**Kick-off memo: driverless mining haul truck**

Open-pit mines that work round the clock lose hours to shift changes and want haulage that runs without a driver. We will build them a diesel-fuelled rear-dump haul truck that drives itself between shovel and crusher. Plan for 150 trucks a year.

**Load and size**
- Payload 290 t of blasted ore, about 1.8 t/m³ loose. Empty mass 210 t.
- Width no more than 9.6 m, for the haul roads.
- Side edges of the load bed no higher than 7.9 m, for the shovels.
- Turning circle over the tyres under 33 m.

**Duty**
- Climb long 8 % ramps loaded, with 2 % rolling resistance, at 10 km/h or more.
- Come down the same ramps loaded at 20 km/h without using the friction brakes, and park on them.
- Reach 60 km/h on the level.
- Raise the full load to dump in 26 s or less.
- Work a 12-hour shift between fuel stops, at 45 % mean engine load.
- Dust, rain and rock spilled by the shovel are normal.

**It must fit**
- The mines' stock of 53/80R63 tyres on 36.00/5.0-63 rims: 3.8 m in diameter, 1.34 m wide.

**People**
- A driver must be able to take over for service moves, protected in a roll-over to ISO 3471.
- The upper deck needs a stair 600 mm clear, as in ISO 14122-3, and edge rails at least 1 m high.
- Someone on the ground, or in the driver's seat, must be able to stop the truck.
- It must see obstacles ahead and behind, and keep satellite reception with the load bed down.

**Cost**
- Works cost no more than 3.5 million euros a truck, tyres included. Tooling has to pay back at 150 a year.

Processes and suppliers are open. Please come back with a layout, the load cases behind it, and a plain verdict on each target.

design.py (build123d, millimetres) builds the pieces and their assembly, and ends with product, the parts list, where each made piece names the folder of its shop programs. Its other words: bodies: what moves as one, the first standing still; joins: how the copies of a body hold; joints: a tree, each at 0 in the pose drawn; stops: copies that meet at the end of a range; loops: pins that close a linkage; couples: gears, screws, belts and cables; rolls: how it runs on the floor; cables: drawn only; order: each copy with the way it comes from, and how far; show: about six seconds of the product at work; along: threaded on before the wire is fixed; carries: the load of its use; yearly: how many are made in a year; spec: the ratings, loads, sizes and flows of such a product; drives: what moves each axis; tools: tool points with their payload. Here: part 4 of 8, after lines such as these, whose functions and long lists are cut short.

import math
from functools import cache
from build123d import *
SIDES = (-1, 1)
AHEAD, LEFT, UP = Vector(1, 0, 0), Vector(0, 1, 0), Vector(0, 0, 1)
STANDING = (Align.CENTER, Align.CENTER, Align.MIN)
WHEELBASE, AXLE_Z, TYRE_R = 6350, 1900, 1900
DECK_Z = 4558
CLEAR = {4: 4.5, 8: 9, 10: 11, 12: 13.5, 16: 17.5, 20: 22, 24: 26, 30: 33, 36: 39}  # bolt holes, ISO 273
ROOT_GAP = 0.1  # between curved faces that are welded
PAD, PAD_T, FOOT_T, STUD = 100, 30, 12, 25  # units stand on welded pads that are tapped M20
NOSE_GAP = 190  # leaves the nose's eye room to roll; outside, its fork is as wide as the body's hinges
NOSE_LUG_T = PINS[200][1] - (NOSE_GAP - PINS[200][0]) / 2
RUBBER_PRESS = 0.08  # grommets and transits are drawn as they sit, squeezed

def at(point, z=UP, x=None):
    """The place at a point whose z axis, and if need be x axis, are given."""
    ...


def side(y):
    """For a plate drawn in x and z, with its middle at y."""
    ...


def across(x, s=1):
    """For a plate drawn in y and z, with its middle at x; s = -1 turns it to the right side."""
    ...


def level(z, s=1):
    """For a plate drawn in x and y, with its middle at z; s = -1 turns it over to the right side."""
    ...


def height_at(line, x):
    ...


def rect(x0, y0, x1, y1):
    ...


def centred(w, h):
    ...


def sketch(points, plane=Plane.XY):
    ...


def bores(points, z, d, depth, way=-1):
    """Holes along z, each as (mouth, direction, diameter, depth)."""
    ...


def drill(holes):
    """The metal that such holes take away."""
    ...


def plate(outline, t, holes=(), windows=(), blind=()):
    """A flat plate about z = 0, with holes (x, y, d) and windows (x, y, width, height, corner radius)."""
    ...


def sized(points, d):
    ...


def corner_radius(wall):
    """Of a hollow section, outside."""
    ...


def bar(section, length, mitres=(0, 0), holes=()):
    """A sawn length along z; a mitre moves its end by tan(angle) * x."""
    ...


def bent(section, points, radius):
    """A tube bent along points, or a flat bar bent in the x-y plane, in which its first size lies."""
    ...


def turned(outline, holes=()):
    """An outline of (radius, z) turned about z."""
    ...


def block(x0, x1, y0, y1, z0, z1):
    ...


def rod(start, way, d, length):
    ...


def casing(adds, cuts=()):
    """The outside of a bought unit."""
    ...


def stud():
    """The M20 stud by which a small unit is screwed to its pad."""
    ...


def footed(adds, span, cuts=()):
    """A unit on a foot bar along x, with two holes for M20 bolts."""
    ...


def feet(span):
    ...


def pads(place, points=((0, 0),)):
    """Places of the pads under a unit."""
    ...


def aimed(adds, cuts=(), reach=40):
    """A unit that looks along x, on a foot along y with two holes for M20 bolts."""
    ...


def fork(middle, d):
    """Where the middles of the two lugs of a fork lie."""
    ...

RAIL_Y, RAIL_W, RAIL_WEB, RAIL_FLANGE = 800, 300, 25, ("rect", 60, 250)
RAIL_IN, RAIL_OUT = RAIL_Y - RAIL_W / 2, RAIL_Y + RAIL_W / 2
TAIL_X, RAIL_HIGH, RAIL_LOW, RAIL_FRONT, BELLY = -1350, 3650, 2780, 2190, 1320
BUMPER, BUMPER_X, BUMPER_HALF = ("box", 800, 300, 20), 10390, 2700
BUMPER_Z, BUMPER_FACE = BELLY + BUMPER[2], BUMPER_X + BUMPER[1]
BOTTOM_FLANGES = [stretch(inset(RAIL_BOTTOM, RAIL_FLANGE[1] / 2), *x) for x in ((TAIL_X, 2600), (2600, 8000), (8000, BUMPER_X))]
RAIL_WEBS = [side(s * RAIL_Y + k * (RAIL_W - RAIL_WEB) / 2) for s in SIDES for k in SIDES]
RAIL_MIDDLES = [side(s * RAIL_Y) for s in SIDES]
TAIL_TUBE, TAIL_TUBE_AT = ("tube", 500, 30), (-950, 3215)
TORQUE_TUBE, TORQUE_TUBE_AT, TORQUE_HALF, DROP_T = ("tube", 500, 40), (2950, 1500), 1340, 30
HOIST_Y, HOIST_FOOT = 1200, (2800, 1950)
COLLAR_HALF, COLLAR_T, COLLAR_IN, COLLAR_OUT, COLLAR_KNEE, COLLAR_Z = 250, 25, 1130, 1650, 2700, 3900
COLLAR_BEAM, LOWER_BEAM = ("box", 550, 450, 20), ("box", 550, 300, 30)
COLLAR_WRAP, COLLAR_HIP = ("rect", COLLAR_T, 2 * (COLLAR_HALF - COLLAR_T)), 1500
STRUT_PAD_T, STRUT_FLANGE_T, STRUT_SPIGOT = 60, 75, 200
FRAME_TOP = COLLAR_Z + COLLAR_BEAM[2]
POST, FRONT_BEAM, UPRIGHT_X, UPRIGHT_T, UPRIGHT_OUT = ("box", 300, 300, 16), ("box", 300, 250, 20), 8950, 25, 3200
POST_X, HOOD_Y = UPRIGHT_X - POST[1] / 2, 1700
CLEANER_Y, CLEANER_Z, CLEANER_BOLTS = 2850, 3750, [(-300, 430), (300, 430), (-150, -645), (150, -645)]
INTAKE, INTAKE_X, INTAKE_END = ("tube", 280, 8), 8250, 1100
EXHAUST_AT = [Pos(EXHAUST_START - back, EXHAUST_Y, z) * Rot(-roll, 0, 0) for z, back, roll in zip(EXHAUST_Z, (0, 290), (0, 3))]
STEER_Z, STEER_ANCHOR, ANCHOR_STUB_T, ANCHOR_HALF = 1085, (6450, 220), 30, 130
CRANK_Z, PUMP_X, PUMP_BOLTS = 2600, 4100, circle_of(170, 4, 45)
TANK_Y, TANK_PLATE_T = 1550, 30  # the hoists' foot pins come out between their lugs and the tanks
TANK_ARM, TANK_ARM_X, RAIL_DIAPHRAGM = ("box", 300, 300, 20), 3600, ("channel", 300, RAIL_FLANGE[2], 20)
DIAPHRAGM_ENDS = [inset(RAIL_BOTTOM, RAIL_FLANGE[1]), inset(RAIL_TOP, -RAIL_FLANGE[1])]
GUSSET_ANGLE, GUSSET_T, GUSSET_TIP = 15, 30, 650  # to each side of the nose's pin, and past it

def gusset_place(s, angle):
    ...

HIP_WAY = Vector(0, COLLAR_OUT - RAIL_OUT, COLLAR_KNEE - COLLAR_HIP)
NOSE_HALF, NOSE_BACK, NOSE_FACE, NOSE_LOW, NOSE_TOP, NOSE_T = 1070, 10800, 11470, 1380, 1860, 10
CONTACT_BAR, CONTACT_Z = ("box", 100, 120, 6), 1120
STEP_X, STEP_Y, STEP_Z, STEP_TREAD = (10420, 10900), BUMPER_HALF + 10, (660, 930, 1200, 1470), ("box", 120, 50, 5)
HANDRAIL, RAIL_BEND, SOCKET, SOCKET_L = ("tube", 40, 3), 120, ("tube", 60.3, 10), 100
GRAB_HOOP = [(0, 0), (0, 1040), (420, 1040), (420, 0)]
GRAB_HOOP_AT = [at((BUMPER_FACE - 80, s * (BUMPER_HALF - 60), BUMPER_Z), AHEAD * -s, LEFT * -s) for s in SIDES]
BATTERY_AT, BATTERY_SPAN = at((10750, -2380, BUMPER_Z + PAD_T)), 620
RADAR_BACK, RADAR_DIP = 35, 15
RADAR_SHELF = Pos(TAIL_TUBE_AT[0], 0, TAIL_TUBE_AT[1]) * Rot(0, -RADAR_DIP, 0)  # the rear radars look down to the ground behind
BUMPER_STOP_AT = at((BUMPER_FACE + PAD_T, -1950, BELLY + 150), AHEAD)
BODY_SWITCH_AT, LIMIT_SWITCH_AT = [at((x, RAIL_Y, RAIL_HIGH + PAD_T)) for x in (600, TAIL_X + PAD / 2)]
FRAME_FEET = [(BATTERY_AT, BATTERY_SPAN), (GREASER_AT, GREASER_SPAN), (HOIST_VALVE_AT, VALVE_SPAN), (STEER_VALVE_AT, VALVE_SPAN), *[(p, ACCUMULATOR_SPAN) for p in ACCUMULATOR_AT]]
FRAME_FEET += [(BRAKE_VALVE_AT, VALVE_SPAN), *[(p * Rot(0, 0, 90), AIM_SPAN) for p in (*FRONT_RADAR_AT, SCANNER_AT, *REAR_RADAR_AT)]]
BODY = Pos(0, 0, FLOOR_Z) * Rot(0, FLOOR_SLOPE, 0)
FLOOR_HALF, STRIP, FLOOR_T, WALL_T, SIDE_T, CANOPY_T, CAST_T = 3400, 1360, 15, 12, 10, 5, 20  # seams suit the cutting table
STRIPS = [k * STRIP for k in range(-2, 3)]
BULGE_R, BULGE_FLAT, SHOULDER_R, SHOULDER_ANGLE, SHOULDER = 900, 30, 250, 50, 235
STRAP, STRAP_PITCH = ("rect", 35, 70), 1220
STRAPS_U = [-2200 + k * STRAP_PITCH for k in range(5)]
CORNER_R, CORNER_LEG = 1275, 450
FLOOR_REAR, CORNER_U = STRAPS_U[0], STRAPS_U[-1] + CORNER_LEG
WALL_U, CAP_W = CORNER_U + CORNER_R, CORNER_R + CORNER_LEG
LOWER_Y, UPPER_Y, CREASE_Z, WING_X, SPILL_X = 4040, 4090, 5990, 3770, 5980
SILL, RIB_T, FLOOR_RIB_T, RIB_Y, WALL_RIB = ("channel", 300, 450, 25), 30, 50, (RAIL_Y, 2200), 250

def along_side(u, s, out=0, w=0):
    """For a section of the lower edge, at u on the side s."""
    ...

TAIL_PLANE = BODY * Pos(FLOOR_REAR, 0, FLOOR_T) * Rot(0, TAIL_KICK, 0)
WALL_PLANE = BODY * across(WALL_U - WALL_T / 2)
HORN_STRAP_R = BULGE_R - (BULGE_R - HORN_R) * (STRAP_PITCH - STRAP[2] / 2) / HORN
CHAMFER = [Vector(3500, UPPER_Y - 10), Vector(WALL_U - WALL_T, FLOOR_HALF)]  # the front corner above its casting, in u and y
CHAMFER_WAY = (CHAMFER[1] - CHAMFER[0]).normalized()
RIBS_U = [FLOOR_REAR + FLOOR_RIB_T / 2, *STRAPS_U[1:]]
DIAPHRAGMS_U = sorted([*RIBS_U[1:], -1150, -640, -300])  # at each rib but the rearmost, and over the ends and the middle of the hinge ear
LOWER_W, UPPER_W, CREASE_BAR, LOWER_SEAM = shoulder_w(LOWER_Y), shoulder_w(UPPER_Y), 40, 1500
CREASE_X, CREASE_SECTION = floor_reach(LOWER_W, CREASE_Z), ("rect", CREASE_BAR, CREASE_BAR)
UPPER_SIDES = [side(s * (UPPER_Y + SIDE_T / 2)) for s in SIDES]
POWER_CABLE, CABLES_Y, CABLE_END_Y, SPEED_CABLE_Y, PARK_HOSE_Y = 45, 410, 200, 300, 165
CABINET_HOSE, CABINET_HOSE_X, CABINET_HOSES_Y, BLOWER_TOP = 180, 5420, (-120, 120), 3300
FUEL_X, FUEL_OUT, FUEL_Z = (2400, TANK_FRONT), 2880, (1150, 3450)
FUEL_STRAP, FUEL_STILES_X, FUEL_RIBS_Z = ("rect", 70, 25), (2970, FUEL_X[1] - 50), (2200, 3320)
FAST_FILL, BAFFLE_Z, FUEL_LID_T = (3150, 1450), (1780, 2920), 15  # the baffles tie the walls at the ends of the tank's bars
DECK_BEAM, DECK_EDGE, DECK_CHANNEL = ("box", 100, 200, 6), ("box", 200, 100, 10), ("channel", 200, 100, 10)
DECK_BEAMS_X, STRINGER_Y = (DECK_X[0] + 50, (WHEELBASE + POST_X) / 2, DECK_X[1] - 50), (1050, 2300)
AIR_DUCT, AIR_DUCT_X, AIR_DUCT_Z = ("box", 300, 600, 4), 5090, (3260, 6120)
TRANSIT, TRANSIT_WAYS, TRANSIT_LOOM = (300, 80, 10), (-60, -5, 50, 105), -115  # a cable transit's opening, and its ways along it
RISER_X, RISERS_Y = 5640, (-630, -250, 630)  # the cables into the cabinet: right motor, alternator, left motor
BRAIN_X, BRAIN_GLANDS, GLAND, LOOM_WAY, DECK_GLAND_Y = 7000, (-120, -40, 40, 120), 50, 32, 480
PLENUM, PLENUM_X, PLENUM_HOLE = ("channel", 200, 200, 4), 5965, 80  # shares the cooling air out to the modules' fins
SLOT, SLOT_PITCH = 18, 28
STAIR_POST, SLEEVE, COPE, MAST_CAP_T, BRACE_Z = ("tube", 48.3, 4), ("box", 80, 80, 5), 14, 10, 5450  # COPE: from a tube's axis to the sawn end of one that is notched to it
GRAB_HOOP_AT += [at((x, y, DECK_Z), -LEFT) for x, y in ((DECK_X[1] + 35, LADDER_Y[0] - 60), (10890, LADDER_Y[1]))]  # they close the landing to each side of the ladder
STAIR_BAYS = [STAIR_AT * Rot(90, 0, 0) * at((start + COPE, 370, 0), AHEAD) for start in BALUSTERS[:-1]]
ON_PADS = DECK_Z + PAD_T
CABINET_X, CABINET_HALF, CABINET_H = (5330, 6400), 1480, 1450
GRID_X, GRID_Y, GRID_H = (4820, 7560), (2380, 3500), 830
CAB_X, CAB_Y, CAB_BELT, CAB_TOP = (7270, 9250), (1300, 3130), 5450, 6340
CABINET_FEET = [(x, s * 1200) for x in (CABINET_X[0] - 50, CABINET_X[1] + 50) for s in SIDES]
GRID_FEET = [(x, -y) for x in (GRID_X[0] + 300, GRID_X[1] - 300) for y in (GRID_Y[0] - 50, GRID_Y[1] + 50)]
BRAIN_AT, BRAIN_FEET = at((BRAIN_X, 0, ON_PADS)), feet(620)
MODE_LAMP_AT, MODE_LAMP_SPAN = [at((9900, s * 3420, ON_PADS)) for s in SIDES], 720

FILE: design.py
def make_mode_lamp():
    lamps = [rod((x, 0, 50), UP, 130, 200) for x in (-210, 0, 210)]
    return footed([block(-310, 310, -80, 80, 5, 60), *lamps, block(-330, 330, -110, 110, 240, 300)], MODE_LAMP_SPAN)


def make_landing_lamp():
    """Three lenses on a stem; it shows the truck's mode to one who climbs the stair."""
    lenses = [rod((0, 0, z), UP, 110, 90) for z in (150, 260, 370)]
    return casing([stud(), rod((0, 0, 0), UP, 50, 150), rod((0, 0, 140), UP, 90, 335), *lenses])


def make_camera():
    return aimed([rod((0, 0, 0), UP, 50, 180), block(-70, 50, -65, 65, 170, 300), rod((40, 0, 235), AHEAD, 80, 30)])


def mirror_on(post, high):
    return aimed([rod((0, 0, 0), UP, 45, post + 40), block(-25, 25, -70, 70, post, post + high)])


def make_right_mirror():
    return mirror_on(880, 480)


def make_left_mirror():
    return mirror_on(1380, 320)


def make_antenna():
    return casing([stud(), turned([(0, 0), (35, 0), (35, 40), (95, 55), (95, 85), (50, 122), (0, 122)])])


# ================================================================ Control cabinet
CASE_T, FLOOR_PLATE = 4, 12
CASE_Z = ON_PADS + FLOOR_PLATE
MODULE_PITCH, MODULE_X, MODULE_H = 315, 6200, 620
MODULE_BACK, FIN_PITCH = MODULE_X - 320, 10
MODULE_AT = [at((MODULE_X, k * MODULE_PITCH, CASE_Z)) for k in range(-4, 5)]
MODULE_BOLTS, TERMINALS, BUSBAR = [(-100, -125), (100, 125)], [(-20, 0), (100, 0)], ("rect", 80, 12)
GRID_CABLES_X, GRID_CABLES_Z = (5480, 5900), (CASE_Z + 330, CASE_Z + 210)  # their transits stand upright, in the cabinet and in the grid
UPRIGHT_TRANSIT = (TRANSIT[1], TRANSIT[0], TRANSIT[2])
DOOR_Y, DOOR_W, DOOR_H, DOOR_T = (-1080, -360, 360, 1080), 680, 1310, 5
DOOR_Z, DOOR_PITCH = CASE_Z + CABINET_H / 2, 210
DOOR_BOLTS = [(i * DOOR_PITCH, k * DOOR_PITCH) for i in (-1.5, -0.5, 0.5, 1.5) for k in range(-3, 4) if abs(i) > 1 or abs(k) == 3]
DOOR_OPENING, GASKET_T, GASKET_SQUEEZE = (DOOR_W - 100, DOOR_H - 100, 30), 6, 2
SEAL_W, LID_SEAL_T, LID_SQUEEZE = 20, 6, 2
CABINET_TOP = CASE_Z + CABINET_H
# The cooling air never meets the live parts: it goes from the plenum up each module's flue, and on through a stack and the roof
FLUES_Y, FLUE_BORE, FLUE_LIP, FLUE_TOP = [k * MODULE_PITCH for k in range(-4, 5) if k], 176, 208, MODULE_H - 20
FLUE_GAP, STACK, COWL = GASKET_T - GASKET_SQUEEZE, ("box", 200, 200, 4), ("channel", 260, 150, 4)
PRECLEANER_AT, PRECLEANER_EARS = Pos(AIR_DUCT_X, 0, AIR_DUCT_Z[1]), [(x, -180) for x in (-80, 80)]
PRECLEANER_PLAY = 2  # on each side of the duct; the socket's lip seal fills it and is not drawn
PRECLEANER_FEET = [PRECLEANER_AT * at((x, s * (AIR_DUCT[2] / 2 + PAD_T), z), LEFT * s) for s in SIDES for x, z in PRECLEANER_EARS]


def make_cabinet_floor():
    taps = [(MODULE_X + x, k * MODULE_PITCH + y, 12) for k in range(-4, 5) for x, y in MODULE_BOLTS]
    holes = [*sized(CABINET_FEET, CLEAR[20]), *taps, *[(PLENUM_X, y, CABINET_HOSE) for y in CABINET_HOSES_Y]]
    return plate(rect(CABINET_X[0] - 85, -CABINET_HALF - 10, CABINET_X[1] + 85, CABINET_HALF + 10), FLOOR_PLATE, holes, [(RISER_X, y, *TRANSIT) for y in RISERS_Y])


def make_cabinet_back():
    return plate(rect(-CABINET_HALF, CASE_Z, CABINET_HALF, CASE_Z + CABINET_H), CASE_T)


def cabinet_end(*windows):
    return plate(rect(CABINET_X[0] + CASE_T, CASE_Z, CABINET_X[1] - 8, CASE_Z + CABINET_H), CASE_T, windows=windows)


def make_cabinet_right_end():
    return cabinet_end((GRID_CABLES_X[0], GRID_CABLES_Z[0], *UPRIGHT_TRANSIT))


def make_cabinet_left_end():
    return cabinet_end()


def make_cabinet_front():
    taps = [(y + dy, DOOR_Z + dz, 8) for y in DOOR_Y for dy, dz in DOOR_BOLTS]
    return plate(rect(-CABINET_HALF, CASE_Z, CABINET_HALF, CASE_Z + CABINET_H), 8, taps, [(y, DOOR_Z, *DOOR_OPENING) for y in DOOR_Y])


def make_cabinet_plenum():
    """It lies open side down over the inlets; the air goes up through four holes into each finned module."""
    half = CABINET_HALF - CASE_T
    holes = [((x, 0, half + flue + y), LEFT, PLENUM_HOLE, PLENUM[3]) for flue in FLUES_Y for x, y in centred(90, 90)]
    return bar(PLENUM, 2 * half, holes=holes)


def make_flue_gasket():
    return plate(centred(FLUE_LIP, FLUE_LIP), GASKET_T, windows=[(0, 0, FLUE_BORE, FLUE_BORE, 5)])


def make_flue_stack():
    """Hangs from the roof, and comes down on a module's upper gasket."""
    return bar(STACK, CABINET_H - FLUE_TOP - FLUE_GAP)


def make_cabinet_cowl():
    """Keeps water off the roof's slots; the air leaves by its ends."""
    return bar(COWL, 2 * CABINET_HALF)


def make_precleaner():
    """Banks of vortex tubes throw the dust out of all the cooling air. Its socket fits over the duct."""
    (wide, long), t = AIR_DUCT[1:3], AIR_DUCT[3]
    case = [block(-wide / 2 - 5, 540, -700, 700, -20, 250)]
    ears = [block(-130, 130, *sorted((s * (long / 2 + PAD_T), s * (long / 2 + PAD_T + FOOT_T))), -230, 0) for s in SIDES]
    x, y = wide / 2 + PRECLEANER_PLAY, long / 2 + PRECLEANER_PLAY
    ways = [block(-x, x, -y, y, -20, 0), block(t - wide / 2, 500, t - long / 2, long / 2 - t, 0, 230), block(200, 500, -680, 680, 0, 230)]
    inlets = [block(500, 540, y - 100, y + 100, 10, 220) for y in range(-550, 551, 220)]
    holes = [((x, -long, z), LEFT, CLEAR[20], 2 * long) for x, z in PRECLEANER_EARS]
    return casing([*case, *ears], [*ways, *inlets, *drill(holes)])


TRANSIT_AT = [*[Pos(RISER_X, y, CASE_Z) for y in RISERS_Y], at((GRID_CABLES_X[0], -CABINET_HALF, GRID_CABLES_Z[0]), -LEFT, UP), at((GRID_CABLES_X[1], -GRID_Y[0], GRID_CABLES_Z[1]), LEFT, UP)]


def make_cable_transit():
    with BuildPart() as part:
        for over, high in ((20, 6), (RUBBER_PRESS, -15)):
            with BuildSketch():
                RectangleRounded(TRANSIT[0] + over, TRANSIT[1] + over, TRANSIT[2] + over / 2)
            extrude(amount=high)
        add(drill(bores([(x, 0) for x in TRANSIT_WAYS], 6, POWER_CABLE, 21) + bores([(TRANSIT_LOOM, 0)], 6, LOOM_WAY, 21)), mode=Mode.SUBTRACT)
    return part.part


def power_module(fins):
    """A sealed case on its flange, with two link terminals on top; its fins stand in a chimney over the plenum."""
    case = [block(-130, 130, -150, 150, 0, FOOT_T), block(-130, 130, -100, 100, 5, MODULE_H - 40), *[rod((x, y, MODULE_H - 50), UP, 60, 50) for x, y in TERMINALS]]
    back, middle, low = MODULE_BACK - MODULE_X, PLENUM_X - MODULE_X, PLENUM[2] + FLUE_GAP
    lips = [block(middle - FLUE_LIP / 2, -120, -FLUE_LIP / 2, FLUE_LIP / 2, z, z + 8) for z in (low, FLUE_TOP - 8)]
    chimney = [block(back, -120, -100, 100, low, FLUE_TOP), *lips] * fins
    flues = [block(back + 6, middle + FLUE_BORE / 2, y - 4, y + 4, low, FLUE_TOP) for y in range(-80, 81, FIN_PITCH) if fins]
    return casing(case + chimney, flues + drill(bores(MODULE_BOLTS, FOOT_T, CLEAR[12], FOOT_T) + bores(TERMINALS, MODULE_H, 12, 30)))


def make_phase_module():
    return power_module(True)


def make_link_capacitor():
    return power_module(False)


def make_busbar():
    """It is insulated by a coat of epoxy, but for its contact faces."""
    return bar(BUSBAR, 8 * MODULE_PITCH + 100, holes=[((0, -BUSBAR[2] / 2, 50 + k * MODULE_PITCH), LEFT, CLEAR[12], BUSBAR[2]) for k in range(9)])


CONTROLLER_AT, CONTROLLER_SPAN = at((5440, 1100, CASE_Z + PAD_T), x=LEFT), 500


def make_drive_controller():
    return footed([block(-210, 210, -90, 90, 5, 560)], CONTROLLER_SPAN)


CABINET_ROOF_BOLTS = [(x, y) for x in (CABINET_X[0] + 54, CABINET_X[1] - 58) for y in (-1400, 1400)]


def make_cabinet_roof():
    """It is bedded on sealant, and its edges stand out as a drip."""
    slots = [(PLENUM_X, y + SLOT_PITCH * (k - 2.5), FLUE_BORE, SLOT, 4) for y in FLUES_Y for k in range(6)]
    return plate(rect(CABINET_X[0] - SEAL_W, -CABINET_HALF - SEAL_W, CABINET_X[1] + 30, CABINET_HALF + SEAL_W), CASE_T, sized(CABINET_ROOF_BOLTS, CLEAR[20]), slots)


DOOR_AT = [at((CABINET_X[1] + GASKET_T - GASKET_SQUEEZE, y, DOOR_Z), AHEAD) for y in DOOR_Y]


def make_cabinet_door():
    return plate(centred(DOOR_W, DOOR_H), DOOR_T, sized(DOOR_BOLTS, CLEAR[8]))


def make_door_gasket():
    return plate(centred(DOOR_W, DOOR_H), GASKET_T, sized(DOOR_BOLTS, CLEAR[8]), [(0, 0, *DOOR_OPENING)])


# ================================================================ Retarding grid
GRID_MIDDLE, GRID_COAMING = sum(GRID_Y) / 2, ("box", 80, 100, 4)
GRID_FAN_X, GRID_FAN_Z, FAN_HALF, FAN_BORE, RESISTOR_HALF, TERMINAL_Y = 6190, 390, 500, 660, 340, 390
BULKHEAD_X = [GRID_FAN_X + s * (FAN_HALF + 1 + CASE_T / 2) for s in SIDES]
RESISTOR_AT, RESISTOR_SPAN = [at((x + s * (CASE_T / 2 + 1 + RESISTOR_HALF), -GRID_MIDDLE, CASE_Z + PAD_T), x=LEFT * s) for s, x in zip(SIDES, BULKHEAD_X)], 960
GRID_FAN_AT = at((GRID_FAN_X, -GRID_MIDDLE, CASE_Z + PAD_T), x=LEFT)
LOUVRE_W, VANE, VANE_ANGLE, VANES = 920, 130, 60, 8  # the vanes turn the hot air up, off the walkway
GRID_FEET_AT = [*RESISTOR_AT, GRID_FAN_AT]
GRID_LID_BOLTS = [(x, -y) for x in (GRID_X[0] + 54, GRID_X[1] - 54) for y in (GRID_Y[0] + 54, GRID_Y[1] - 54)]
GRID_HOOP = [(0, 0), (0, 420), (1330, 420), (1330, 0)]


def make_grid_floor():
    return plate(rect(GRID_X[0] - 10, -GRID_Y[1] - 90, GRID_X[1] + 10, -GRID_Y[0] + 90), FLOOR_PLATE, sized(GRID_FEET, CLEAR[20]))


INLET_X, INLET_W, INLET_Z, INLET_SLOTS = 6120, 700, (240, 560), 10
TRIM_BAR, TRIM_L, TRIM_Y = ("rect", 40, 12), 340, -GRID_Y[1] - 6
TRIM_AT = [
    *[at((FUEL_STILES_X[k] - FUEL_STRAP[1] / 2, -FUEL_OUT - TRIM_BAR[2] / 2, z), -AHEAD, UP) for k, z in zip((0, 0, 1), (*FUEL_RIBS_Z, FAST_FILL[1]))],
    *[at((INLET_X, TRIM_Y, CASE_Z + z), AHEAD * s, UP) for z in (80, 400, 720) for s in SIDES],
    *[at((INLET_X + s * (TRIM_L + TRIM_BAR[1] / 2), TRIM_Y, CASE_Z + 400), UP * k) for s in SIDES for k in SIDES],
    *[at((x, -GRID_Y[1] - TRIM_BAR[1] / 2, CASE_Z + 470), UP, LEFT) for x in (5000, 6560)],
]


def grid_side(fields, *windows):
    """The blower draws its air through fields of slots."""
    slots = [(INLET_X, CASE_Z + z + SLOT_PITCH * (k - (INLET_SLOTS - 1) / 2), INLET_W, SLOT, 4) for z in fields for k in range(INLET_SLOTS)]
    return plate(rect(GRID_X[0], CASE_Z, GRID_X[1], CASE_Z + GRID_H), CASE_T, windows=[*slots, *windows])


def make_trim_bar():
    """Stiffens the fuel tank's side, frames the grid's inlet, and stands on edge as the grid's two cleats."""
    return bar(TRIM_BAR, TRIM_L)


def make_grid_outer_side():
    return grid_side(INLET_Z)


def make_grid_inner_side():
    return grid_side(INLET_Z[1:], (GRID_CABLES_X[1], GRID_CABLES_Z[1], *UPRIGHT_TRANSIT))


def make_grid_end():
    louvres = [(GRID_MIDDLE, CASE_Z + 85 + SLOT_PITCH * k, LOUVRE_W, SLOT, 4) for k in range(24)]
    return plate(rect(GRID_Y[0] + CASE_T, CASE_Z, GRID_Y[1] - CASE_T, CASE_Z + GRID_H), CASE_T, windows=louvres)


def make_louvre_vane():
    return plate(rect(0, -LOUVRE_W / 2, VANE, LOUVRE_W / 2), CASE_T)


LOUVRE_AT = [at((x, -GRID_MIDDLE, CASE_Z), x=AHEAD * s) for s, x in zip(SIDES, GRID_X)]


def make_grid_resistor():
    """Its leaves stand in a duct. Its inlet plate fills the case and parts it from the fan's cold side; the cables end there, at a window."""
    flues = [block(x - 24, x + 24, -RESISTOR_HALF, RESISTOR_HALF, 60, 715) for x in range(-320, 321, 64)]
    half, face = (GRID_Y[1] - GRID_Y[0]) / 2 - CASE_T - 2, RESISTOR_HALF + CASE_T + 1
    inlet = block(-half, half, RESISTOR_HALF, face, 2 - PAD_T, GRID_H - PAD_T - 2)
    windows = [block(s * TERMINAL_Y - 32, s * TERMINAL_Y + 32, RESISTOR_HALF, face, 80, 360) for s in SIDES]
    return footed([block(-430, 430, -RESISTOR_HALF, RESISTOR_HALF, 5, 750), inlet], RESISTOR_SPAN, [*flues, *windows, rod((0, RESISTOR_HALF, GRID_FAN_Z), LEFT, FAN_BORE, 10)])


def make_grid_blower():
    r, z = FAN_BORE / 2, GRID_FAN_Z
    rings = [at((0, s * FAN_HALF, z), LEFT * -s) * turned([(r, 0), (r + 25, 0), (r + 25, 170), (r, 170)]) for s in SIDES]
    blades = [Pos(0, s * 410, z) * Rot(0, 60 * k, 0) * Rot(0, 0, 25) * block(-60, 60, -5, 5, 60, r + 5) for s in SIDES for k in range(6)]
    return footed([block(-200, 200, -50, 50, 5, 260), rod((0, -300, z), LEFT, 400, 600), rod((0, -460, z), LEFT, 200, 920), *rings, *blades], RESISTOR_SPAN)


def make_grid_lid():
    """More air comes in through its slots, between the bulkheads"""
    slots = [(GRID_FAN_X + s * 230, -GRID_MIDDLE + SLOT_PITCH * k, 430, SLOT, 4) for s in SIDES for k in range(-11, 17)]
    return plate(rect(GRID_X[0] - 15, -GRID_Y[1] - 15, GRID_X[1] + 15, -GRID_Y[0] + 15), 8, sized(GRID_LID_BOLTS, CLEAR[20]), slots)


def make_grid_coaming():
    return bar(GRID_COAMING, GRID_X[1] - GRID_X[0] - 260)


GRID_HOOP_AT = [at((GRID_X[0] + 30 + k * 1350, 130 + 60 * k - GRID_Y[1], CASE_Z + GRID_H + 8), -LEFT) for k in (0, 1)]


def make_grid_hoop():
    return bent(HANDRAIL, GRID_HOOP, RAIL_BEND)


# ================================================================ Cab
CAB_T, GLASS_T = 4, 8
CAB_FLOOR_T, CAB_FLOOR_LIP, CAB_FOOT_T, CAB_FOOT_L = 30, 10, 50, 500  # the floor is the posts' base plate, and a foot lies under each post
CAB_Z = DECK_Z + CAB_FOOT_T + CAB_FLOOR_T
CAB_POST, CAB_BEAM, ROOF_BOLTS_Y = ("box", 180, 180, 16), ("box", 120, 200, 16), (-600, -200, 200, 600)  # the roll-over frame, inside the skins
CAB_MIDDLE, CAB_LONG, CAB_WIDE = (sum(CAB_X) / 2, sum(CAB_Y) / 2), CAB_X[1] - CAB_X[0], CAB_Y[1] - CAB_Y[0]
PANE_Z, PANE_H, SIDE_PANE, END_PANE, GLASS_LAP = 5860, 620, 720, 1500, 25
CAB_SIDES = [at((CAB_MIDDLE[0], CAB_MIDDLE[1] + s * (CAB_WIDE - CAB_T) / 2, 0), LEFT * s, AHEAD * -s) for s in SIDES]
CAB_ENDS = [at((CAB_MIDDLE[0] + s * (CAB_LONG - CAB_T) / 2, CAB_MIDDLE[1], 0), AHEAD * s, LEFT * s) for s in SIDES]
SEAT_AT, CONSOLE_AT, SEAT_SPAN = at((8000, 2600, CAB_Z + PAD_T)), at((8900, CAB_MIDDLE[1], CAB_Z + PAD_T), x=LEFT), 900
CAB_SPAN = [size - 2 * CAB_T - CAB_POST[1] for size in (CAB_LONG, CAB_WIDE)]  # between the posts' middles
CAB_CORNERS = [(CAB_MIDDLE[0] + i * CAB_SPAN[0] / 2, CAB_MIDDLE[1] + k * CAB_SPAN[1] / 2) for i in SIDES for k in SIDES]
CAB_ROOF_BOLTS = [(CAB_MIDDLE[0] + s * CAB_SPAN[0] / 2, CAB_MIDDLE[1] + y) for s in SIDES for y in ROOF_BOLTS_Y]
POST_BOLT_X, POST_BOLT_Y, POST_BOLT_EDGE = 140, 50, 45  # four M30 at each post, two before it and two behind
POST_BOLTS = [(i * POST_BOLT_X, k * POST_BOLT_Y) for i in SIDES for k in SIDES]
CAB_FEET = [(x + dx, y + dy) for x, y in CAB_CORNERS for dx, dy in POST_BOLTS]
HOUSE_FEET = [*CABINET_FEET, *GRID_FEET]
CAB_GLANDS, PANE_X = (-310, CAB_Z + 70), 440
# In the inner side's own axes, x forward, y up and z outward: the doorway's edges, and the door's hinge and latch
DOORWAY_X, DOORWAY_Z, DOOR_LAP, CAB_DOOR_T = (PANE_X - 360, PANE_X + 360), (CAB_Z + 75, 6250), 50, 6
SEAL_T, SEAL_SQUEEZE = 10, 3
DOOR_IN = CAB_T / 2 + SEAL_T - SEAL_SQUEEZE
DOOR_OUT, DOOR_EDGE = DOOR_IN + CAB_DOOR_T, DOORWAY_X[0] - DOOR_LAP
DOOR_HINGE_AT, DOOR_HINGE_L = CAB_SIDES[0] * Pos(DOORWAY_X[1] + DOOR_LAP + 25, sum(DOORWAY_Z) / 2, DOOR_OUT + 10), 1400
LATCH_X, LATCH_Z, LATCH_NOTCH = DOOR_EDGE + 100, 5400, (140, 70)
LATCH_AT = CAB_SIDES[0] * Pos(LATCH_X, LATCH_Z, 0)
CONSOLE_SPAN, CAB_STOP_AT = 1400, at((7820, CAB_Y[0] - PAD_T, 5250), -LEFT)


def make_cab_floor():
    """One half. At each post an ear reaches out of the cab, for the outer two bolts."""
    end, tip, edge = CAB_LONG / 2 + CAB_FLOOR_LIP, CAB_SPAN[0] / 2 + POST_BOLT_X + POST_BOLT_EDGE, CAB_WIDE / 2 + CAB_FLOOR_LIP
    front = [(end, 0), (end, CAB_SPAN[1] - edge), (tip, CAB_SPAN[1] - edge), (tip, edge)]
    outline = [(CAB_MIDDLE[0] + s * x, y) for s in (1, -1) for x, y in front[::s]]
    return plate(outline, CAB_FLOOR_T, [(x, y - CAB_MIDDLE[1], CLEAR[30]) for x, y in CAB_FEET if y > CAB_MIDDLE[1]])


def make_cab_post():
    return bar(CAB_POST, CAB_TOP - CAB_Z)

def make_cab_cross_beam():
    """Two posts and two beams make a roll-over frame; the upper beam takes the roof's bolts."""
    length = CAB_SPAN[1] - CAB_POST[1]
    return bar(CAB_BEAM, length, holes=[((0, -CAB_BEAM[2] / 2, length / 2 + y), LEFT, 20, CAB_BEAM[3]) for y in ROOF_BOLTS_Y])


def doorway_side(edge, end):
    """The outline of a side from an edge to the belt line, with the doorway up or down to end."""
    (rear, front), half = DOORWAY_X, CAB_LONG / 2
    outline = [(-half, edge), (half, edge), (half, CAB_BELT), (front, CAB_BELT), (front, end), (rear, end), (rear, CAB_BELT), (-half, CAB_BELT)]
    return outline if edge < CAB_BELT else outline[::-1]


def make_cab_inner_side():
    return plate(doorway_side(CAB_Z, DOORWAY_Z[0]), CAB_T, [(CAB_GLANDS[0] + x, CAB_GLANDS[1], GLAND) for x in BRAIN_GLANDS])


def make_cab_outer_side():
    return plate(rect(-CAB_LONG / 2, CAB_Z, CAB_LONG / 2, CAB_BELT), CAB_T)


def make_cab_end():
    return plate(rect(CAB_T - CAB_WIDE / 2, CAB_Z, CAB_WIDE / 2 - CAB_T, CAB_BELT), CAB_T)


def make_cab_inner_frame():
    return plate(doorway_side(CAB_TOP, DOORWAY_Z[1]), CAB_T, windows=[(-PANE_X, PANE_Z, SIDE_PANE, PANE_H, 60)])


def make_cab_outer_frame():
    return plate(rect(-CAB_LONG / 2, CAB_BELT, CAB_LONG / 2, CAB_TOP), CAB_T, windows=[(s * PANE_X, PANE_Z, SIDE_PANE, PANE_H, 60) for s in SIDES])


def make_cab_end_frame():
    return plate(rect(CAB_T - CAB_WIDE / 2, CAB_BELT, CAB_WIDE / 2 - CAB_T, CAB_TOP), CAB_T, windows=[(0, PANE_Z, END_PANE, PANE_H, 60)])


def make_cab_roof():
    return plate(rect(CAB_X[0] - 40, 0, CAB_X[1] + 90, CAB_WIDE / 2 + 40), 12, [(x, y - CAB_MIDDLE[1], CLEAR[20]) for x, y in CAB_ROOF_BOLTS if y > CAB_MIDDLE[1]])


def make_cab_panel():
    return plate(rect(-410, CASE_Z + 60, 410, CAB_BELT + 40), CAB_T, windows=[(0, CAB_BELT - 120, 160, 50, 20)])


def make_seat():
    return footed([block(-170, 170, -170, 170, 5, 350), block(-250, 250, -260, 260, 340, 470), Pos(-220, 0, 420) * Rot(0, -10, 0) * block(-60, 60, -250, 250, 0, 800)], SEAT_SPAN)


def make_console():
    column = at((380, 60, 650), (0, 1, 1))
    wheel = [column * rod((0, 0, 0), UP, 70, 380), column * turned(rect(175, 355, 205, 385)), column * block(-190, 190, -20, 20, 360, 378)]
    return footed([block(-640, 640, -150, 60, 5, 620), block(-650, 650, -170, 150, 600, 800), *wheel], CONSOLE_SPAN)


def pane(wide):
    with BuildPart() as part:
        with BuildSketch():
            RectangleRounded(wide + 2 * GLASS_LAP, PANE_H + 2 * GLASS_LAP, 60 + GLASS_LAP)
        extrude(amount=GLASS_T)
    return part.part


def make_cab_door():
    (low, high), front, (deep, wide) = (DOORWAY_Z[0] - DOOR_LAP, DOORWAY_Z[1] + DOOR_LAP), DOORWAY_X[1] + DOOR_LAP, LATCH_NOTCH
    notch = [(DOOR_EDGE + x, LATCH_Z + way * wide / 2) for x, way in ((0, 1), (deep, 1), (deep, -1), (0, -1))]
    return plate([*rect(DOOR_EDGE, low, front, high), *notch], CAB_DOOR_T, windows=[(PANE_X, PANE_Z, SIDE_PANE, PANE_H, 60)])


def make_door_seal():
    wide, high = DOORWAY_X[1] - DOORWAY_X[0] + 20, DOORWAY_Z[1] - DOORWAY_Z[0] + 20
    return plate(centred(wide + 2 * SEAL_W, high + 2 * SEAL_W), SEAL_T, windows=[(0, 0, wide, high, 5)])


DOOR_HINGE, DOOR_LATCH = "weld-on continuous door hinge 1400 with a stop at 90 degrees", "weld-on quarter-turn door latch with detent, handles inside and outside"


def make_hinge_leaf():
    """Its foot is welded over the cab's post, well away from the seal."""
    half, wall = DOOR_HINGE_L / 2, CAB_T / 2 - DOOR_OUT - 10
    foot = [block(70, 110, -half, half, wall, wall + 12), block(16, 110, -half, half, wall + 6, wall + 12)]
    ends = [block(-15, 26, *sorted((s * half, s * (half - 40))), -15, 15) for s in SIDES]
    stop = [block(16, 26, -half, half, wall + 6, 45), block(-4, 26, -half, half, 35, 45)]
    return casing([*foot, rod((0, -half, 0), LEFT, 14, DOOR_HINGE_L), *ends, *stop])


def make_hinge_wing():
    half = DOOR_HINGE_L / 2 - 40.1
    return casing([rod((0, -half, 0), LEFT, 30, 2 * half), block(-45, 0, -half, half, -10, -4)], [rod((0, -half, 0), LEFT, 14.2, 2 * half)])


def make_latch_case():
    """Slides into a notch in the door's edge."""
    edge, half, inside = DOOR_EDGE - LATCH_X, LATCH_NOTCH[1] / 2 - 0.3, -CAB_T / 2
    plates = [block(edge, edge + LATCH_NOTCH[0] - 0.3, -half, half, DOOR_IN, DOOR_OUT), block(edge, 55, -50, 50, DOOR_OUT, DOOR_OUT + 4), block(-25, 30, -30, 30, inside + 0.1, DOOR_IN)]
    stops = [block(-25, -16, -25, -15, inside - 6, 0), block(15, 25, 16, 30, inside - 6, 0)]
    return casing([*plates, *stops], [rod((0, 0, inside), UP, 20.2, 30)])


def make_latch_lever():
    """Its tongue lies behind the doorway's edge, and draws the door onto its seal by a ramp."""
    inside, collar = -CAB_T / 2, DOOR_OUT + 4.1
    ramp = sketch([(-15, inside - 8), (15, inside - 8), (15, inside), (3, inside), (-15, inside - 5)], Plane.YZ.offset(-75))
    tongue = [rod((0, 0, inside - 6), UP, 30, 6), block(-30, 0, -15, 15, inside - 6, inside), extrude(ramp, amount=50, dir=AHEAD)]
    return casing([rod((0, 0, -60), UP, 20, 135), *tongue, rod((0, 0, collar), UP, 40, 10), *[block(0, 130, -9, 9, z, z + 15) for z in (-60, 60)]])


SIDE_GLASS_AT = [CAB_SIDES[0] * Pos(PANE_X, PANE_Z, DOOR_OUT), *[CAB_SIDES[k] * Pos(s * PANE_X, PANE_Z, CAB_T / 2) for k, s in ((0, -1), (1, -1), (1, 1))]]


def make_side_glass():
    return pane(SIDE_PANE)


def make_end_glass():
    return pane(END_PANE)


# ---- What carries the roll-over frame and holds it down, to ISO 3471
# The front posts stand on bearers over the front beam, and the rear ones over a girder that is hung between it and the collar.
GIRDER, GIRDER_PLATE, BEARER = ("box", 450, 300, 30), (900, 400, 30), ("rect", 100, DECK_BEAM[2])
GIRDER_X, GIRDER_Y, GIRDER_Z = CAB_CORNERS[0][0], COLLAR_OUT - GIRDER[1] / 2, FRAME_TOP - GIRDER_PLATE[2] - GIRDER[2] / 2
BEARERS_Y = [y for x, y in CAB_CORNERS[:2]]
GIRDER_BOLTS_X, WRENCH_WAY, REAR_TAP, FRONT_TAP = (-85, 85), 80, 85, 125  # two M36 hold each bearer on the girder, and two on the front beam
GIRDER_BOLT_SEATS = {GIRDER_X: GIRDER_Z + GIRDER[2] / 2 - GIRDER[3], POST_X: FRAME_TOP - FRONT_BEAM[3]}  # by beam, the underside of its top wall
END_PLATE_Y = GIRDER_Y + CAB_SPAN[1]
BEARER_X = (WHEELBASE + DECK_BEAM[1] / 2, DECK_BEAMS_X[1] + DECK_BEAM[1] / 2, POST_X + DECK_CHANNEL[2] / 2)


def bearer_holes(section, start):
    """In a beam that starts at y = start: the bearers' bolts pass its top wall, and their wrench its bottom wall."""
    walls = ((-1, CLEAR[36]), (1, WRENCH_WAY))
    return [((x, k * section[2] / 2, y - start), LEFT * -k, d, corner_radius(section[3])) for y in BEARERS_Y for x in GIRDER_BOLTS_X for k, d in walls]


def bearer_tap(x, depth, z=0):
    return (x, -BEARER[2] / 2, z), LEFT, 36, depth


def make_cab_girder():
    return bar(GIRDER, COLLAR_OUT + END_PLATE_Y + GIRDER_PLATE[1] / 2, holes=bearer_holes(GIRDER, -COLLAR_OUT))


def make_girder_stub():
    return bar(GIRDER, GIRDER_X - GIRDER[1] / 2 - WHEELBASE - COLLAR_BEAM[1] / 2)


def make_girder_span():
    return bar(GIRDER, POST_X - FRONT_BEAM[1] / 2 - GIRDER_X - GIRDER[1] / 2)


def make_girder_plate():
    """One over and one under the girder splice a stub to its span. Another, on the girder's end, carries the outer bearer."""
    return plate(centred(*GIRDER_PLATE[:2]), GIRDER_PLATE[2], [(x, BEARERS_Y[0] - GIRDER_Y, WRENCH_WAY) for x in GIRDER_BOLTS_X])


def make_rear_bearer():
    taps = [bearer_tap(0, REAR_TAP, GIRDER_X + x - BEARER_X[0]) for x in GIRDER_BOLTS_X]
    return bar(BEARER, BEARER_X[1] - DECK_BEAM[1] - BEARER_X[0], holes=taps)


def make_middle_bearer():
    """Its tongue enters the channel, 3 clear of the flanges, and meets the front bearer on the channel's web."""
    mouth, web, half, inside = BEARER_X[2] - DECK_CHANNEL[2], BEARER_X[2] - DECK_CHANNEL[3], BEARER[2] / 2, DECK_CHANNEL[1] / 2 - DECK_CHANNEL[3] - 3
    outline = [(BEARER_X[1], -half), (mouth, -half), (mouth, -inside), (web, -inside), (web, inside), (mouth, inside), (mouth, half), (BEARER_X[1], half)]
    return plate(outline, BEARER[1], blind=[bearer_tap(POST_X + GIRDER_BOLTS_X[0], FRONT_TAP)])


def make_front_bearer():
    end, half = DECK_BEAMS_X[2] - DECK_BEAM[1] / 2, BEARER[2] / 2
    outline = [(BEARER_X[2], -half), (CAB_X[1], -half), (end, half - 60), (end, half), (BEARER_X[2], half)]
    return plate(outline, BEARER[1], blind=[bearer_tap(POST_X + GIRDER_BOLTS_X[1], FRONT_TAP)])


def make_cab_foot():
    """It is as wide as the bearer, so that its welds stand over the bearer's; four ears take a post's bolts."""
    half, tip = BEARER[1] / 2, POST_BOLT_Y + POST_BOLT_EDGE
    ears = [(s * POST_BOLT_X + k * POST_BOLT_EDGE, -y) for s in SIDES for k, y in ((-1, half), (-1, tip), (1, tip), (1, half))]
    right = [(-CAB_FOOT_L / 2, -half), *ears, (CAB_FOOT_L / 2, -half)]
    return plate([*right, *[(-x, -y) for x, y in right]], CAB_FOOT_T, sized(POST_BOLTS, 30))


# ================================================================ Driverless kit
BRAIN_WALL, BRAIN_H, BRAIN_POST = ("box", 500, 600, 4), 220, ("round", 20)
BRAIN_POSTS, COMPUTER_BOLTS = [(-215, -260), (215, 260)], [(-160, 60), (160, 160)]
BOARD, BOARD_T, BOARD_AT, STANDOFF = (160, 100), 1.6, (20, -100), 10
BOARD_HOLES = [(i * (BOARD[0] / 2 - 6), k * (BOARD[1] / 2 - 6)) for i in SIDES for k in SIDES]
BOARD_SEATS = [(BOARD_AT[0] + x, BOARD_AT[1] + y) for x, y in BOARD_HOLES]
GLAND_H = 70


def make_kit_box_floor():
    return plate(centred(700, 630), FLOOR_PLATE, [*sized(BRAIN_FEET, CLEAR[20]), *sized(BOARD_SEATS, 4), *sized(COMPUTER_BOLTS, 8)])


def make_kit_box_wall():
    return bar(BRAIN_WALL, BRAIN_H - LID_SEAL_T + LID_SQUEEZE, holes=[((x, s * BRAIN_WALL[2] / 2, GLAND_H), LEFT * -s, GLAND, BRAIN_WALL[3]) for s in SIDES for x in BRAIN_GLANDS])


def make_kit_box_post():
    return bar(BRAIN_POST, BRAIN_H, holes=bores([(0, 0)], BRAIN_H, 8, 25))


GROMMET_AT = [*[BRAIN_AT * at((0, s * BRAIN_WALL[2] / 2, FLOOR_PLATE + GLAND_H), LEFT * s) for s in SIDES], *[Pos(BRAIN_X, s * DECK_GLAND_Y, DECK_Z) for s in SIDES], CAB_SIDES[0] * Pos(*CAB_GLANDS, CAB_T / 2)]


def make_grommet_strip():
    sleeves = [rod((x, 0, 3), -UP, GLAND + RUBBER_PRESS, 14) for x in BRAIN_GLANDS]
    return casing([block(-160, 160, -35, 35, 0, 5), *sleeves], drill(bores([(x, 0) for x in BRAIN_GLANDS], 5, LOOM_WAY, 16)))


def make_computer():
    fins = [block(x - 3, x + 3, 35, 185, 100, 130) for x in range(-120, 121, 20)]
    return casing([block(-180, 180, 30, 190, 0, 6), block(-135, 135, 30, 190, 3, 105), *fins], drill(bores(COMPUTER_BOLTS, 6, CLEAR[8], 6)))


def make_board_spacer():
    return turned(rect(2.15, 0, 4, STANDOFF))


def make_interface_board():
    with BuildPart() as part:
        Box(*BOARD, BOARD_T, align=STANDING)
        with Locations(*BOARD_HOLES):
            Hole(2.15)
    return part.part


def make_board_screw():
    return casing([rod((0, 0, 0), UP, 7, 4), rod((0, 0, 0), -UP, 4, 20)], [extrude(Pos(0, 0, 2) * RegularPolygon(1.5, 6, major_radius=False), 2)])


def make_kit_box_lid():
    return plate(centred(BRAIN_WALL[1] + 20, BRAIN_WALL[2] + 20), CASE_T, sized(BRAIN_POSTS, CLEAR[8]))


def make_kit_box_seal():
    wide, deep = [size - BRAIN_WALL[3] for size in BRAIN_WALL[1:3]]
    return plate(centred(wide + SEAL_W, deep + SEAL_W), LID_SEAL_T, windows=[(0, 0, wide - SEAL_W, deep - SEAL_W, 2)])


def make_battery_box():
    """Four batteries of 518 x 276 x 242 stand in it, two on its floor and two on a shelf; the isolator is on its inboard side."""
    return footed([block(-275, 275, -295, 295, 5, 580), block(-283, 283, -303, 303, 570, 600), rod((0, 290, 450), LEFT, 110, 70)], BATTERY_SPAN)


def make_greaser():
    return footed([rod((0, 0, 5), UP, 300, 560), rod((0, 0, 550), UP, 140, 170)], 400)


def make_radar():
    return aimed([block(RADAR_BACK, RADAR_BACK + 85, -130, 130, 0, 170)], [block(RADAR_BACK + 75, RADAR_BACK + 90, -110, 110, 20, 150)], RADAR_BACK + 5)


def make_laser_scanner():
    return aimed([turned([(0, 0), (85, 0), (85, 60), (65, 65), (78, 150), (85, 152), (85, 175), (0, 175)])])


def make_stop_button():
    return casing([stud(), block(-45, 45, -45, 45, 0, 60), rod((0, 0, 55), UP, 30, 25), rod((0, 0, 75), UP, 60, 20)])


def proximity_switch(high):
    return casing([stud(), rod((0, 0, 0), UP, 40, high - 60), rod((0, 0, high - 70), UP, 80, 70)])


def make_body_switch():
    """Senses the left sill while the body is seated."""
    return proximity_switch(455)


def make_limit_switch():
    """Senses the left hinge ear at the end of the lift, and cuts the raise solenoid."""
    return proximity_switch(170)


# ================================================================ Assembly
PLACES = {
    "Rail bottom rear": RAIL_MIDDLES,
    "Rail bottom middle": RAIL_MIDDLES,
    "Rail bottom front": [at((x, s * RAIL_Y, z), AHEAD, UP) for x, z in BOTTOM_FLANGES[2][:1] for s in SIDES],
    "Rail side tail": RAIL_WEBS,
    "Rail side hump": RAIL_WEBS,
    "Rail side slope": RAIL_WEBS,
    "Rail side collar": RAIL_WEBS,
    "Rail side front": RAIL_WEBS,
    "Rail top rear": RAIL_MIDDLES,
    "Rail top middle": RAIL_MIDDLES,
    "Rail top front": RAIL_MIDDLES,
    "Rail end": [across(TAIL_X - RAIL_WEB / 2, s) for s in SIDES],
    "Rail diaphragm": [Pos(TANK_ARM_X, s * RAIL_Y - RAIL_DIAPHRAGM[2] / 2, height_at(DIAPHRAGM_ENDS[0], TANK_ARM_X)) for s in SIDES],
    "Collar diaphragm": [Pos(0, 0, BELLY + RAIL_FLANGE[1] + SILL[2] - SILL[3]) * across(WHEELBASE + k * (COLLAR_HALF - COLLAR_T / 2), s) for s in SIDES for k in SIDES],
    "Tail tube": [at((TAIL_TUBE_AT[0], -RAIL_IN, TAIL_TUBE_AT[1]), LEFT)],
    "Lower beam": [at((WHEELBASE, -RAIL_IN, BELLY + LOWER_BEAM[2] / 2), LEFT)],
    "Bumper": [at((BUMPER_X + BUMPER[1] / 2, -BUMPER_HALF, BELLY + BUMPER[2] / 2), LEFT)],
    "Bumper end": [side(s * (BUMPER_HALF + 5)) for s in SIDES],
    "Drop plate": [side(s * RAIL_Y + k * (RAIL_W + DROP_T) / 2) for s in SIDES for k in SIDES],
    "Nose lug": [side(s * (NOSE_GAP + NOSE_LUG_T) / 2) for s in SIDES],
    "Nose gusset": [gusset_place(s, k * GUSSET_ANGLE) for s in SIDES for k in SIDES],
    "Torque tube": [at((TORQUE_TUBE_AT[0], -TORQUE_HALF, TORQUE_TUBE_AT[1]), LEFT)],
    "Torque tube cap": [at((TORQUE_TUBE_AT[0], s * (TORQUE_HALF + 5), TORQUE_TUBE_AT[1]), LEFT) for s in SIDES],
    "Hoist foot lug": [side(s * y) for s in SIDES for y in fork(HOIST_Y, 120)],
    "Hinge lug": [side(s * y) for s in SIDES for y in fork(RAIL_Y, 200)],
    "Strut top lug": [side(s * y) for s in SIDES for y in fork(RAIL_Y, 120)],
    "Link frame lug": [across(x) for x in fork(0, 120)],
    "Collar face": [across(WHEELBASE + k * (COLLAR_HALF - COLLAR_T / 2), s) for s in SIDES for k in SIDES],
    "Collar inner wrap": [across(WHEELBASE, s) for s in SIDES],
    "Collar outer wrap": [across(WHEELBASE, s) * at((RAIL_OUT, COLLAR_HIP, 0), (-HIP_WAY.Z, HIP_WAY.Y, 0), (HIP_WAY.Y, HIP_WAY.Z, 0)) * Pos(0, 0, COLLAR_T / 2) for s in SIDES],
    "Strut pad": [side(s * (COLLAR_OUT + STRUT_PAD_T / 2)) for s in SIDES],
    "Collar beam": [at((WHEELBASE, -COLLAR_OUT, FRAME_TOP - COLLAR_BEAM[2] / 2), LEFT)],
    "Upright post": [at((POST_X, s * (RAIL_OUT + POST[2] / 2), COLLAR_HIP)) for s in SIDES],
    "Front beam": [at((POST_X, 0, FRAME_TOP - FRONT_BEAM[2] / 2), LEFT * s, AHEAD * s) for s in SIDES],
    "Cab girder": [at((GIRDER_X, -COLLAR_OUT, GIRDER_Z), LEFT)],
    "Girder stub": [at((WHEELBASE + COLLAR_BEAM[1] / 2, s * GIRDER_Y, GIRDER_Z), AHEAD) for s in SIDES],
    "Girder span": [at((GIRDER_X + GIRDER[1] / 2, s * GIRDER_Y, GIRDER_Z), AHEAD) for s in SIDES],
    "Girder plate": [Pos(GIRDER_X, y, GIRDER_Z + k * (GIRDER[2] + GIRDER_PLATE[2]) / 2) for y, k in (*[(s * GIRDER_Y, k) for s in SIDES for k in SIDES], (END_PLATE_Y, 1))],
    "Upright inner plate": [across(UPRIGHT_X + UPRIGHT_T / 2, s) for s in SIDES],
    "Upright wing": [across(UPRIGHT_X + UPRIGHT_T / 2, s) for s in SIDES],
    "Intake stub": [at((UPRIGHT_X, s * CLEANER_Y, CLEANER_Z), -AHEAD, LEFT * s) for s in SIDES],
    "Intake pipe": [at((INTAKE_X, s * CLEANER_Y, CLEANER_Z), LEFT * -s, AHEAD) for s in SIDES],
    "Exhaust hanger": [across(WHEELBASE - back) for back in (220, 70)],
    "Exhaust pipe": EXHAUST_AT,
    "Exhaust lagging": EXHAUST_AT,
    "Anchor stub": [across(WHEELBASE + k * (LOWER_BEAM[1] + ANCHOR_STUB_T) / 2) for k in SIDES],
    "Anchor plate": [Pos(WHEELBASE, 0, z) for z in fork(STEER_Z, 80)[::-1]],
    "Pump plate": [across(PUMP_X)],
    "Tank arm": [at((TANK_ARM_X, s * RAIL_OUT, z), LEFT * s) for s in SIDES for z in (2100, 2600)],
    "Tank plate": [side(s * (TANK_Y - TANK_PLATE_T / 2)) for s in SIDES],
    "Sensor cheek": [side(s * (NOSE_HALF - NOSE_T / 2)) for s in SIDES],
    "Sensor floor": [level(NOSE_LOW + NOSE_T / 2)],
    "Sensor mask": [across(NOSE_FACE + NOSE_T / 2)],
    "Sensor visor": [level(NOSE_TOP + NOSE_T / 2)],
    "Sensor foot": [level(BUMPER_Z + FOOT_T / 2, s) for s in SIDES],
    "Contact hanger": [side(y) for y in (-2250, -1350, 1350, 2250)],
    "Contact bar": [at((BUMPER_FACE + CONTACT_BAR[1] / 2, -2750, CONTACT_Z), LEFT)],
    "Step stile": [across(x, s) for s in SIDES for x in STEP_X],
    "Step tread": [at((STEP_X[0] + 10, s * (STEP_Y + 80), z), AHEAD) for s in SIDES for z in STEP_Z],
    "Grab socket": [p * at(foot, LEFT) for p in GRAB_HOOP_AT for foot in GRAB_HOOP[::3]],
    "Grab hoop": GRAB_HOOP_AT,
    "Grab rail": [*[p * at((COPE, 520, 0), AHEAD) for p in GRAB_HOOP_AT], STAIR_BAYS[0], *STAIR_BAYS[2:]],
    "Radar shelf": [RADAR_SHELF * level(195)],
    "Frame pad": [*[q for p, span in FRAME_FEET for q in pads(p, feet(span))], *[q for p in (BUMPER_STOP_AT, BODY_SWITCH_AT, LIMIT_SWITCH_AT) for q in pads(p)]],
    "Sill": [BODY * at((FLOOR_REAR + SILL[3], s * RAIL_Y, -SILL[2]), AHEAD) for s in SIDES],
    "Sill cap": [BODY * across(u, s) for s in SIDES for u in (FLOOR_REAR + SILL[3] / 2, CORNER_U - SILL[3] / 2)],
    "Sill diaphragm": [BODY * across(u, s) for s in SIDES for u in DIAPHRAGMS_U],
    "Middle rib": [BODY * across(u) for u in RIBS_U],
    "Floor rib": [BODY * across(u, s) for s in SIDES for u in RIBS_U],
    "Floor plate": [BODY * Pos(FLOOR_REAR + k * (CORNER_U - FLOOR_REAR) / 2, y, FLOOR_T / 2) for k in (0, 1) for y in STRIPS],
    "Tail rib": [BODY * side(s * RAIL_Y + k * 135) for s in SIDES for k in SIDES],
    "Tail plate": [TAIL_PLANE * Pos(0, k * 1200, -FLOOR_T / 2) for k in range(-2, 3)],
    "Tail edge plate": [TAIL_PLANE * level(-FLOOR_T / 2, s) for s in SIDES],
    "Front curve": [BODY * at((CORNER_U, y, FLOOR_T / 2), -LEFT) for y in STRIPS],
    "Side curve": [along_side(u + STRAP_PITCH / 2, s, w=WALL_T / 2) for s in SIDES for u in STRAPS_U[:-1]],
    "Body corner": [BODY * at((CORNER_U, -FLOOR_HALF, CORNER_R), -LEFT), BODY * at((CORNER_U, FLOOR_HALF, CORNER_R), LEFT, -UP)],
    "Tail horn right": [along_side(FLOOR_REAR, -1)],
    "Tail horn left": [along_side(FLOOR_REAR, 1)],
    "Strap": [along_side(u, s, w=-ROOT_GAP - STRAP[1] / 2) for s in SIDES for u in STRAPS_U],
    "Horn strap": [along_side(FLOOR_REAR - STRAP_PITCH, s, BULGE_R - HORN_STRAP_R, BULGE_R - HORN_STRAP_R - ROOT_GAP - STRAP[1] / 2) for s in SIDES],
    "Wall middle plate": [WALL_PLANE],
    "Wall inner plate": [BODY * across(WALL_U - WALL_T / 2, s) for s in SIDES],
    "Wall outer plate": [BODY * across(WALL_U - WALL_T / 2, s) for s in SIDES],
    "Corner cap": [BODY * level(CAP_W + WALL_T / 2, s) for s in SIDES],
    "Corner plate": [BODY * at((CHAMFER[0].X, s * CHAMFER[0].Y, 0), (s * CHAMFER_WAY.Y, -CHAMFER_WAY.X, 0), (CHAMFER_WAY.X, s * CHAMFER_WAY.Y, 0)) * Pos(0, 0, -s * WALL_T / 2) for s in SIDES],
    "Lower side rear": [side(s * (LOWER_Y + SIDE_T / 2)) for s in SIDES],
    "Lower side front": [side(s * (LOWER_Y + SIDE_T / 2)) for s in SIDES],
    "Crease bar": [at((CREASE_X, s * (UPPER_Y - CREASE_BAR / 2), CREASE_Z + CREASE_BAR / 2), AHEAD) for s in SIDES],
    "Upper side tail": UPPER_SIDES,
    "Upper side middle": UPPER_SIDES,
    "Upper side front": UPPER_SIDES,
    "Wing root": UPPER_SIDES,
    "Wing tip": UPPER_SIDES,
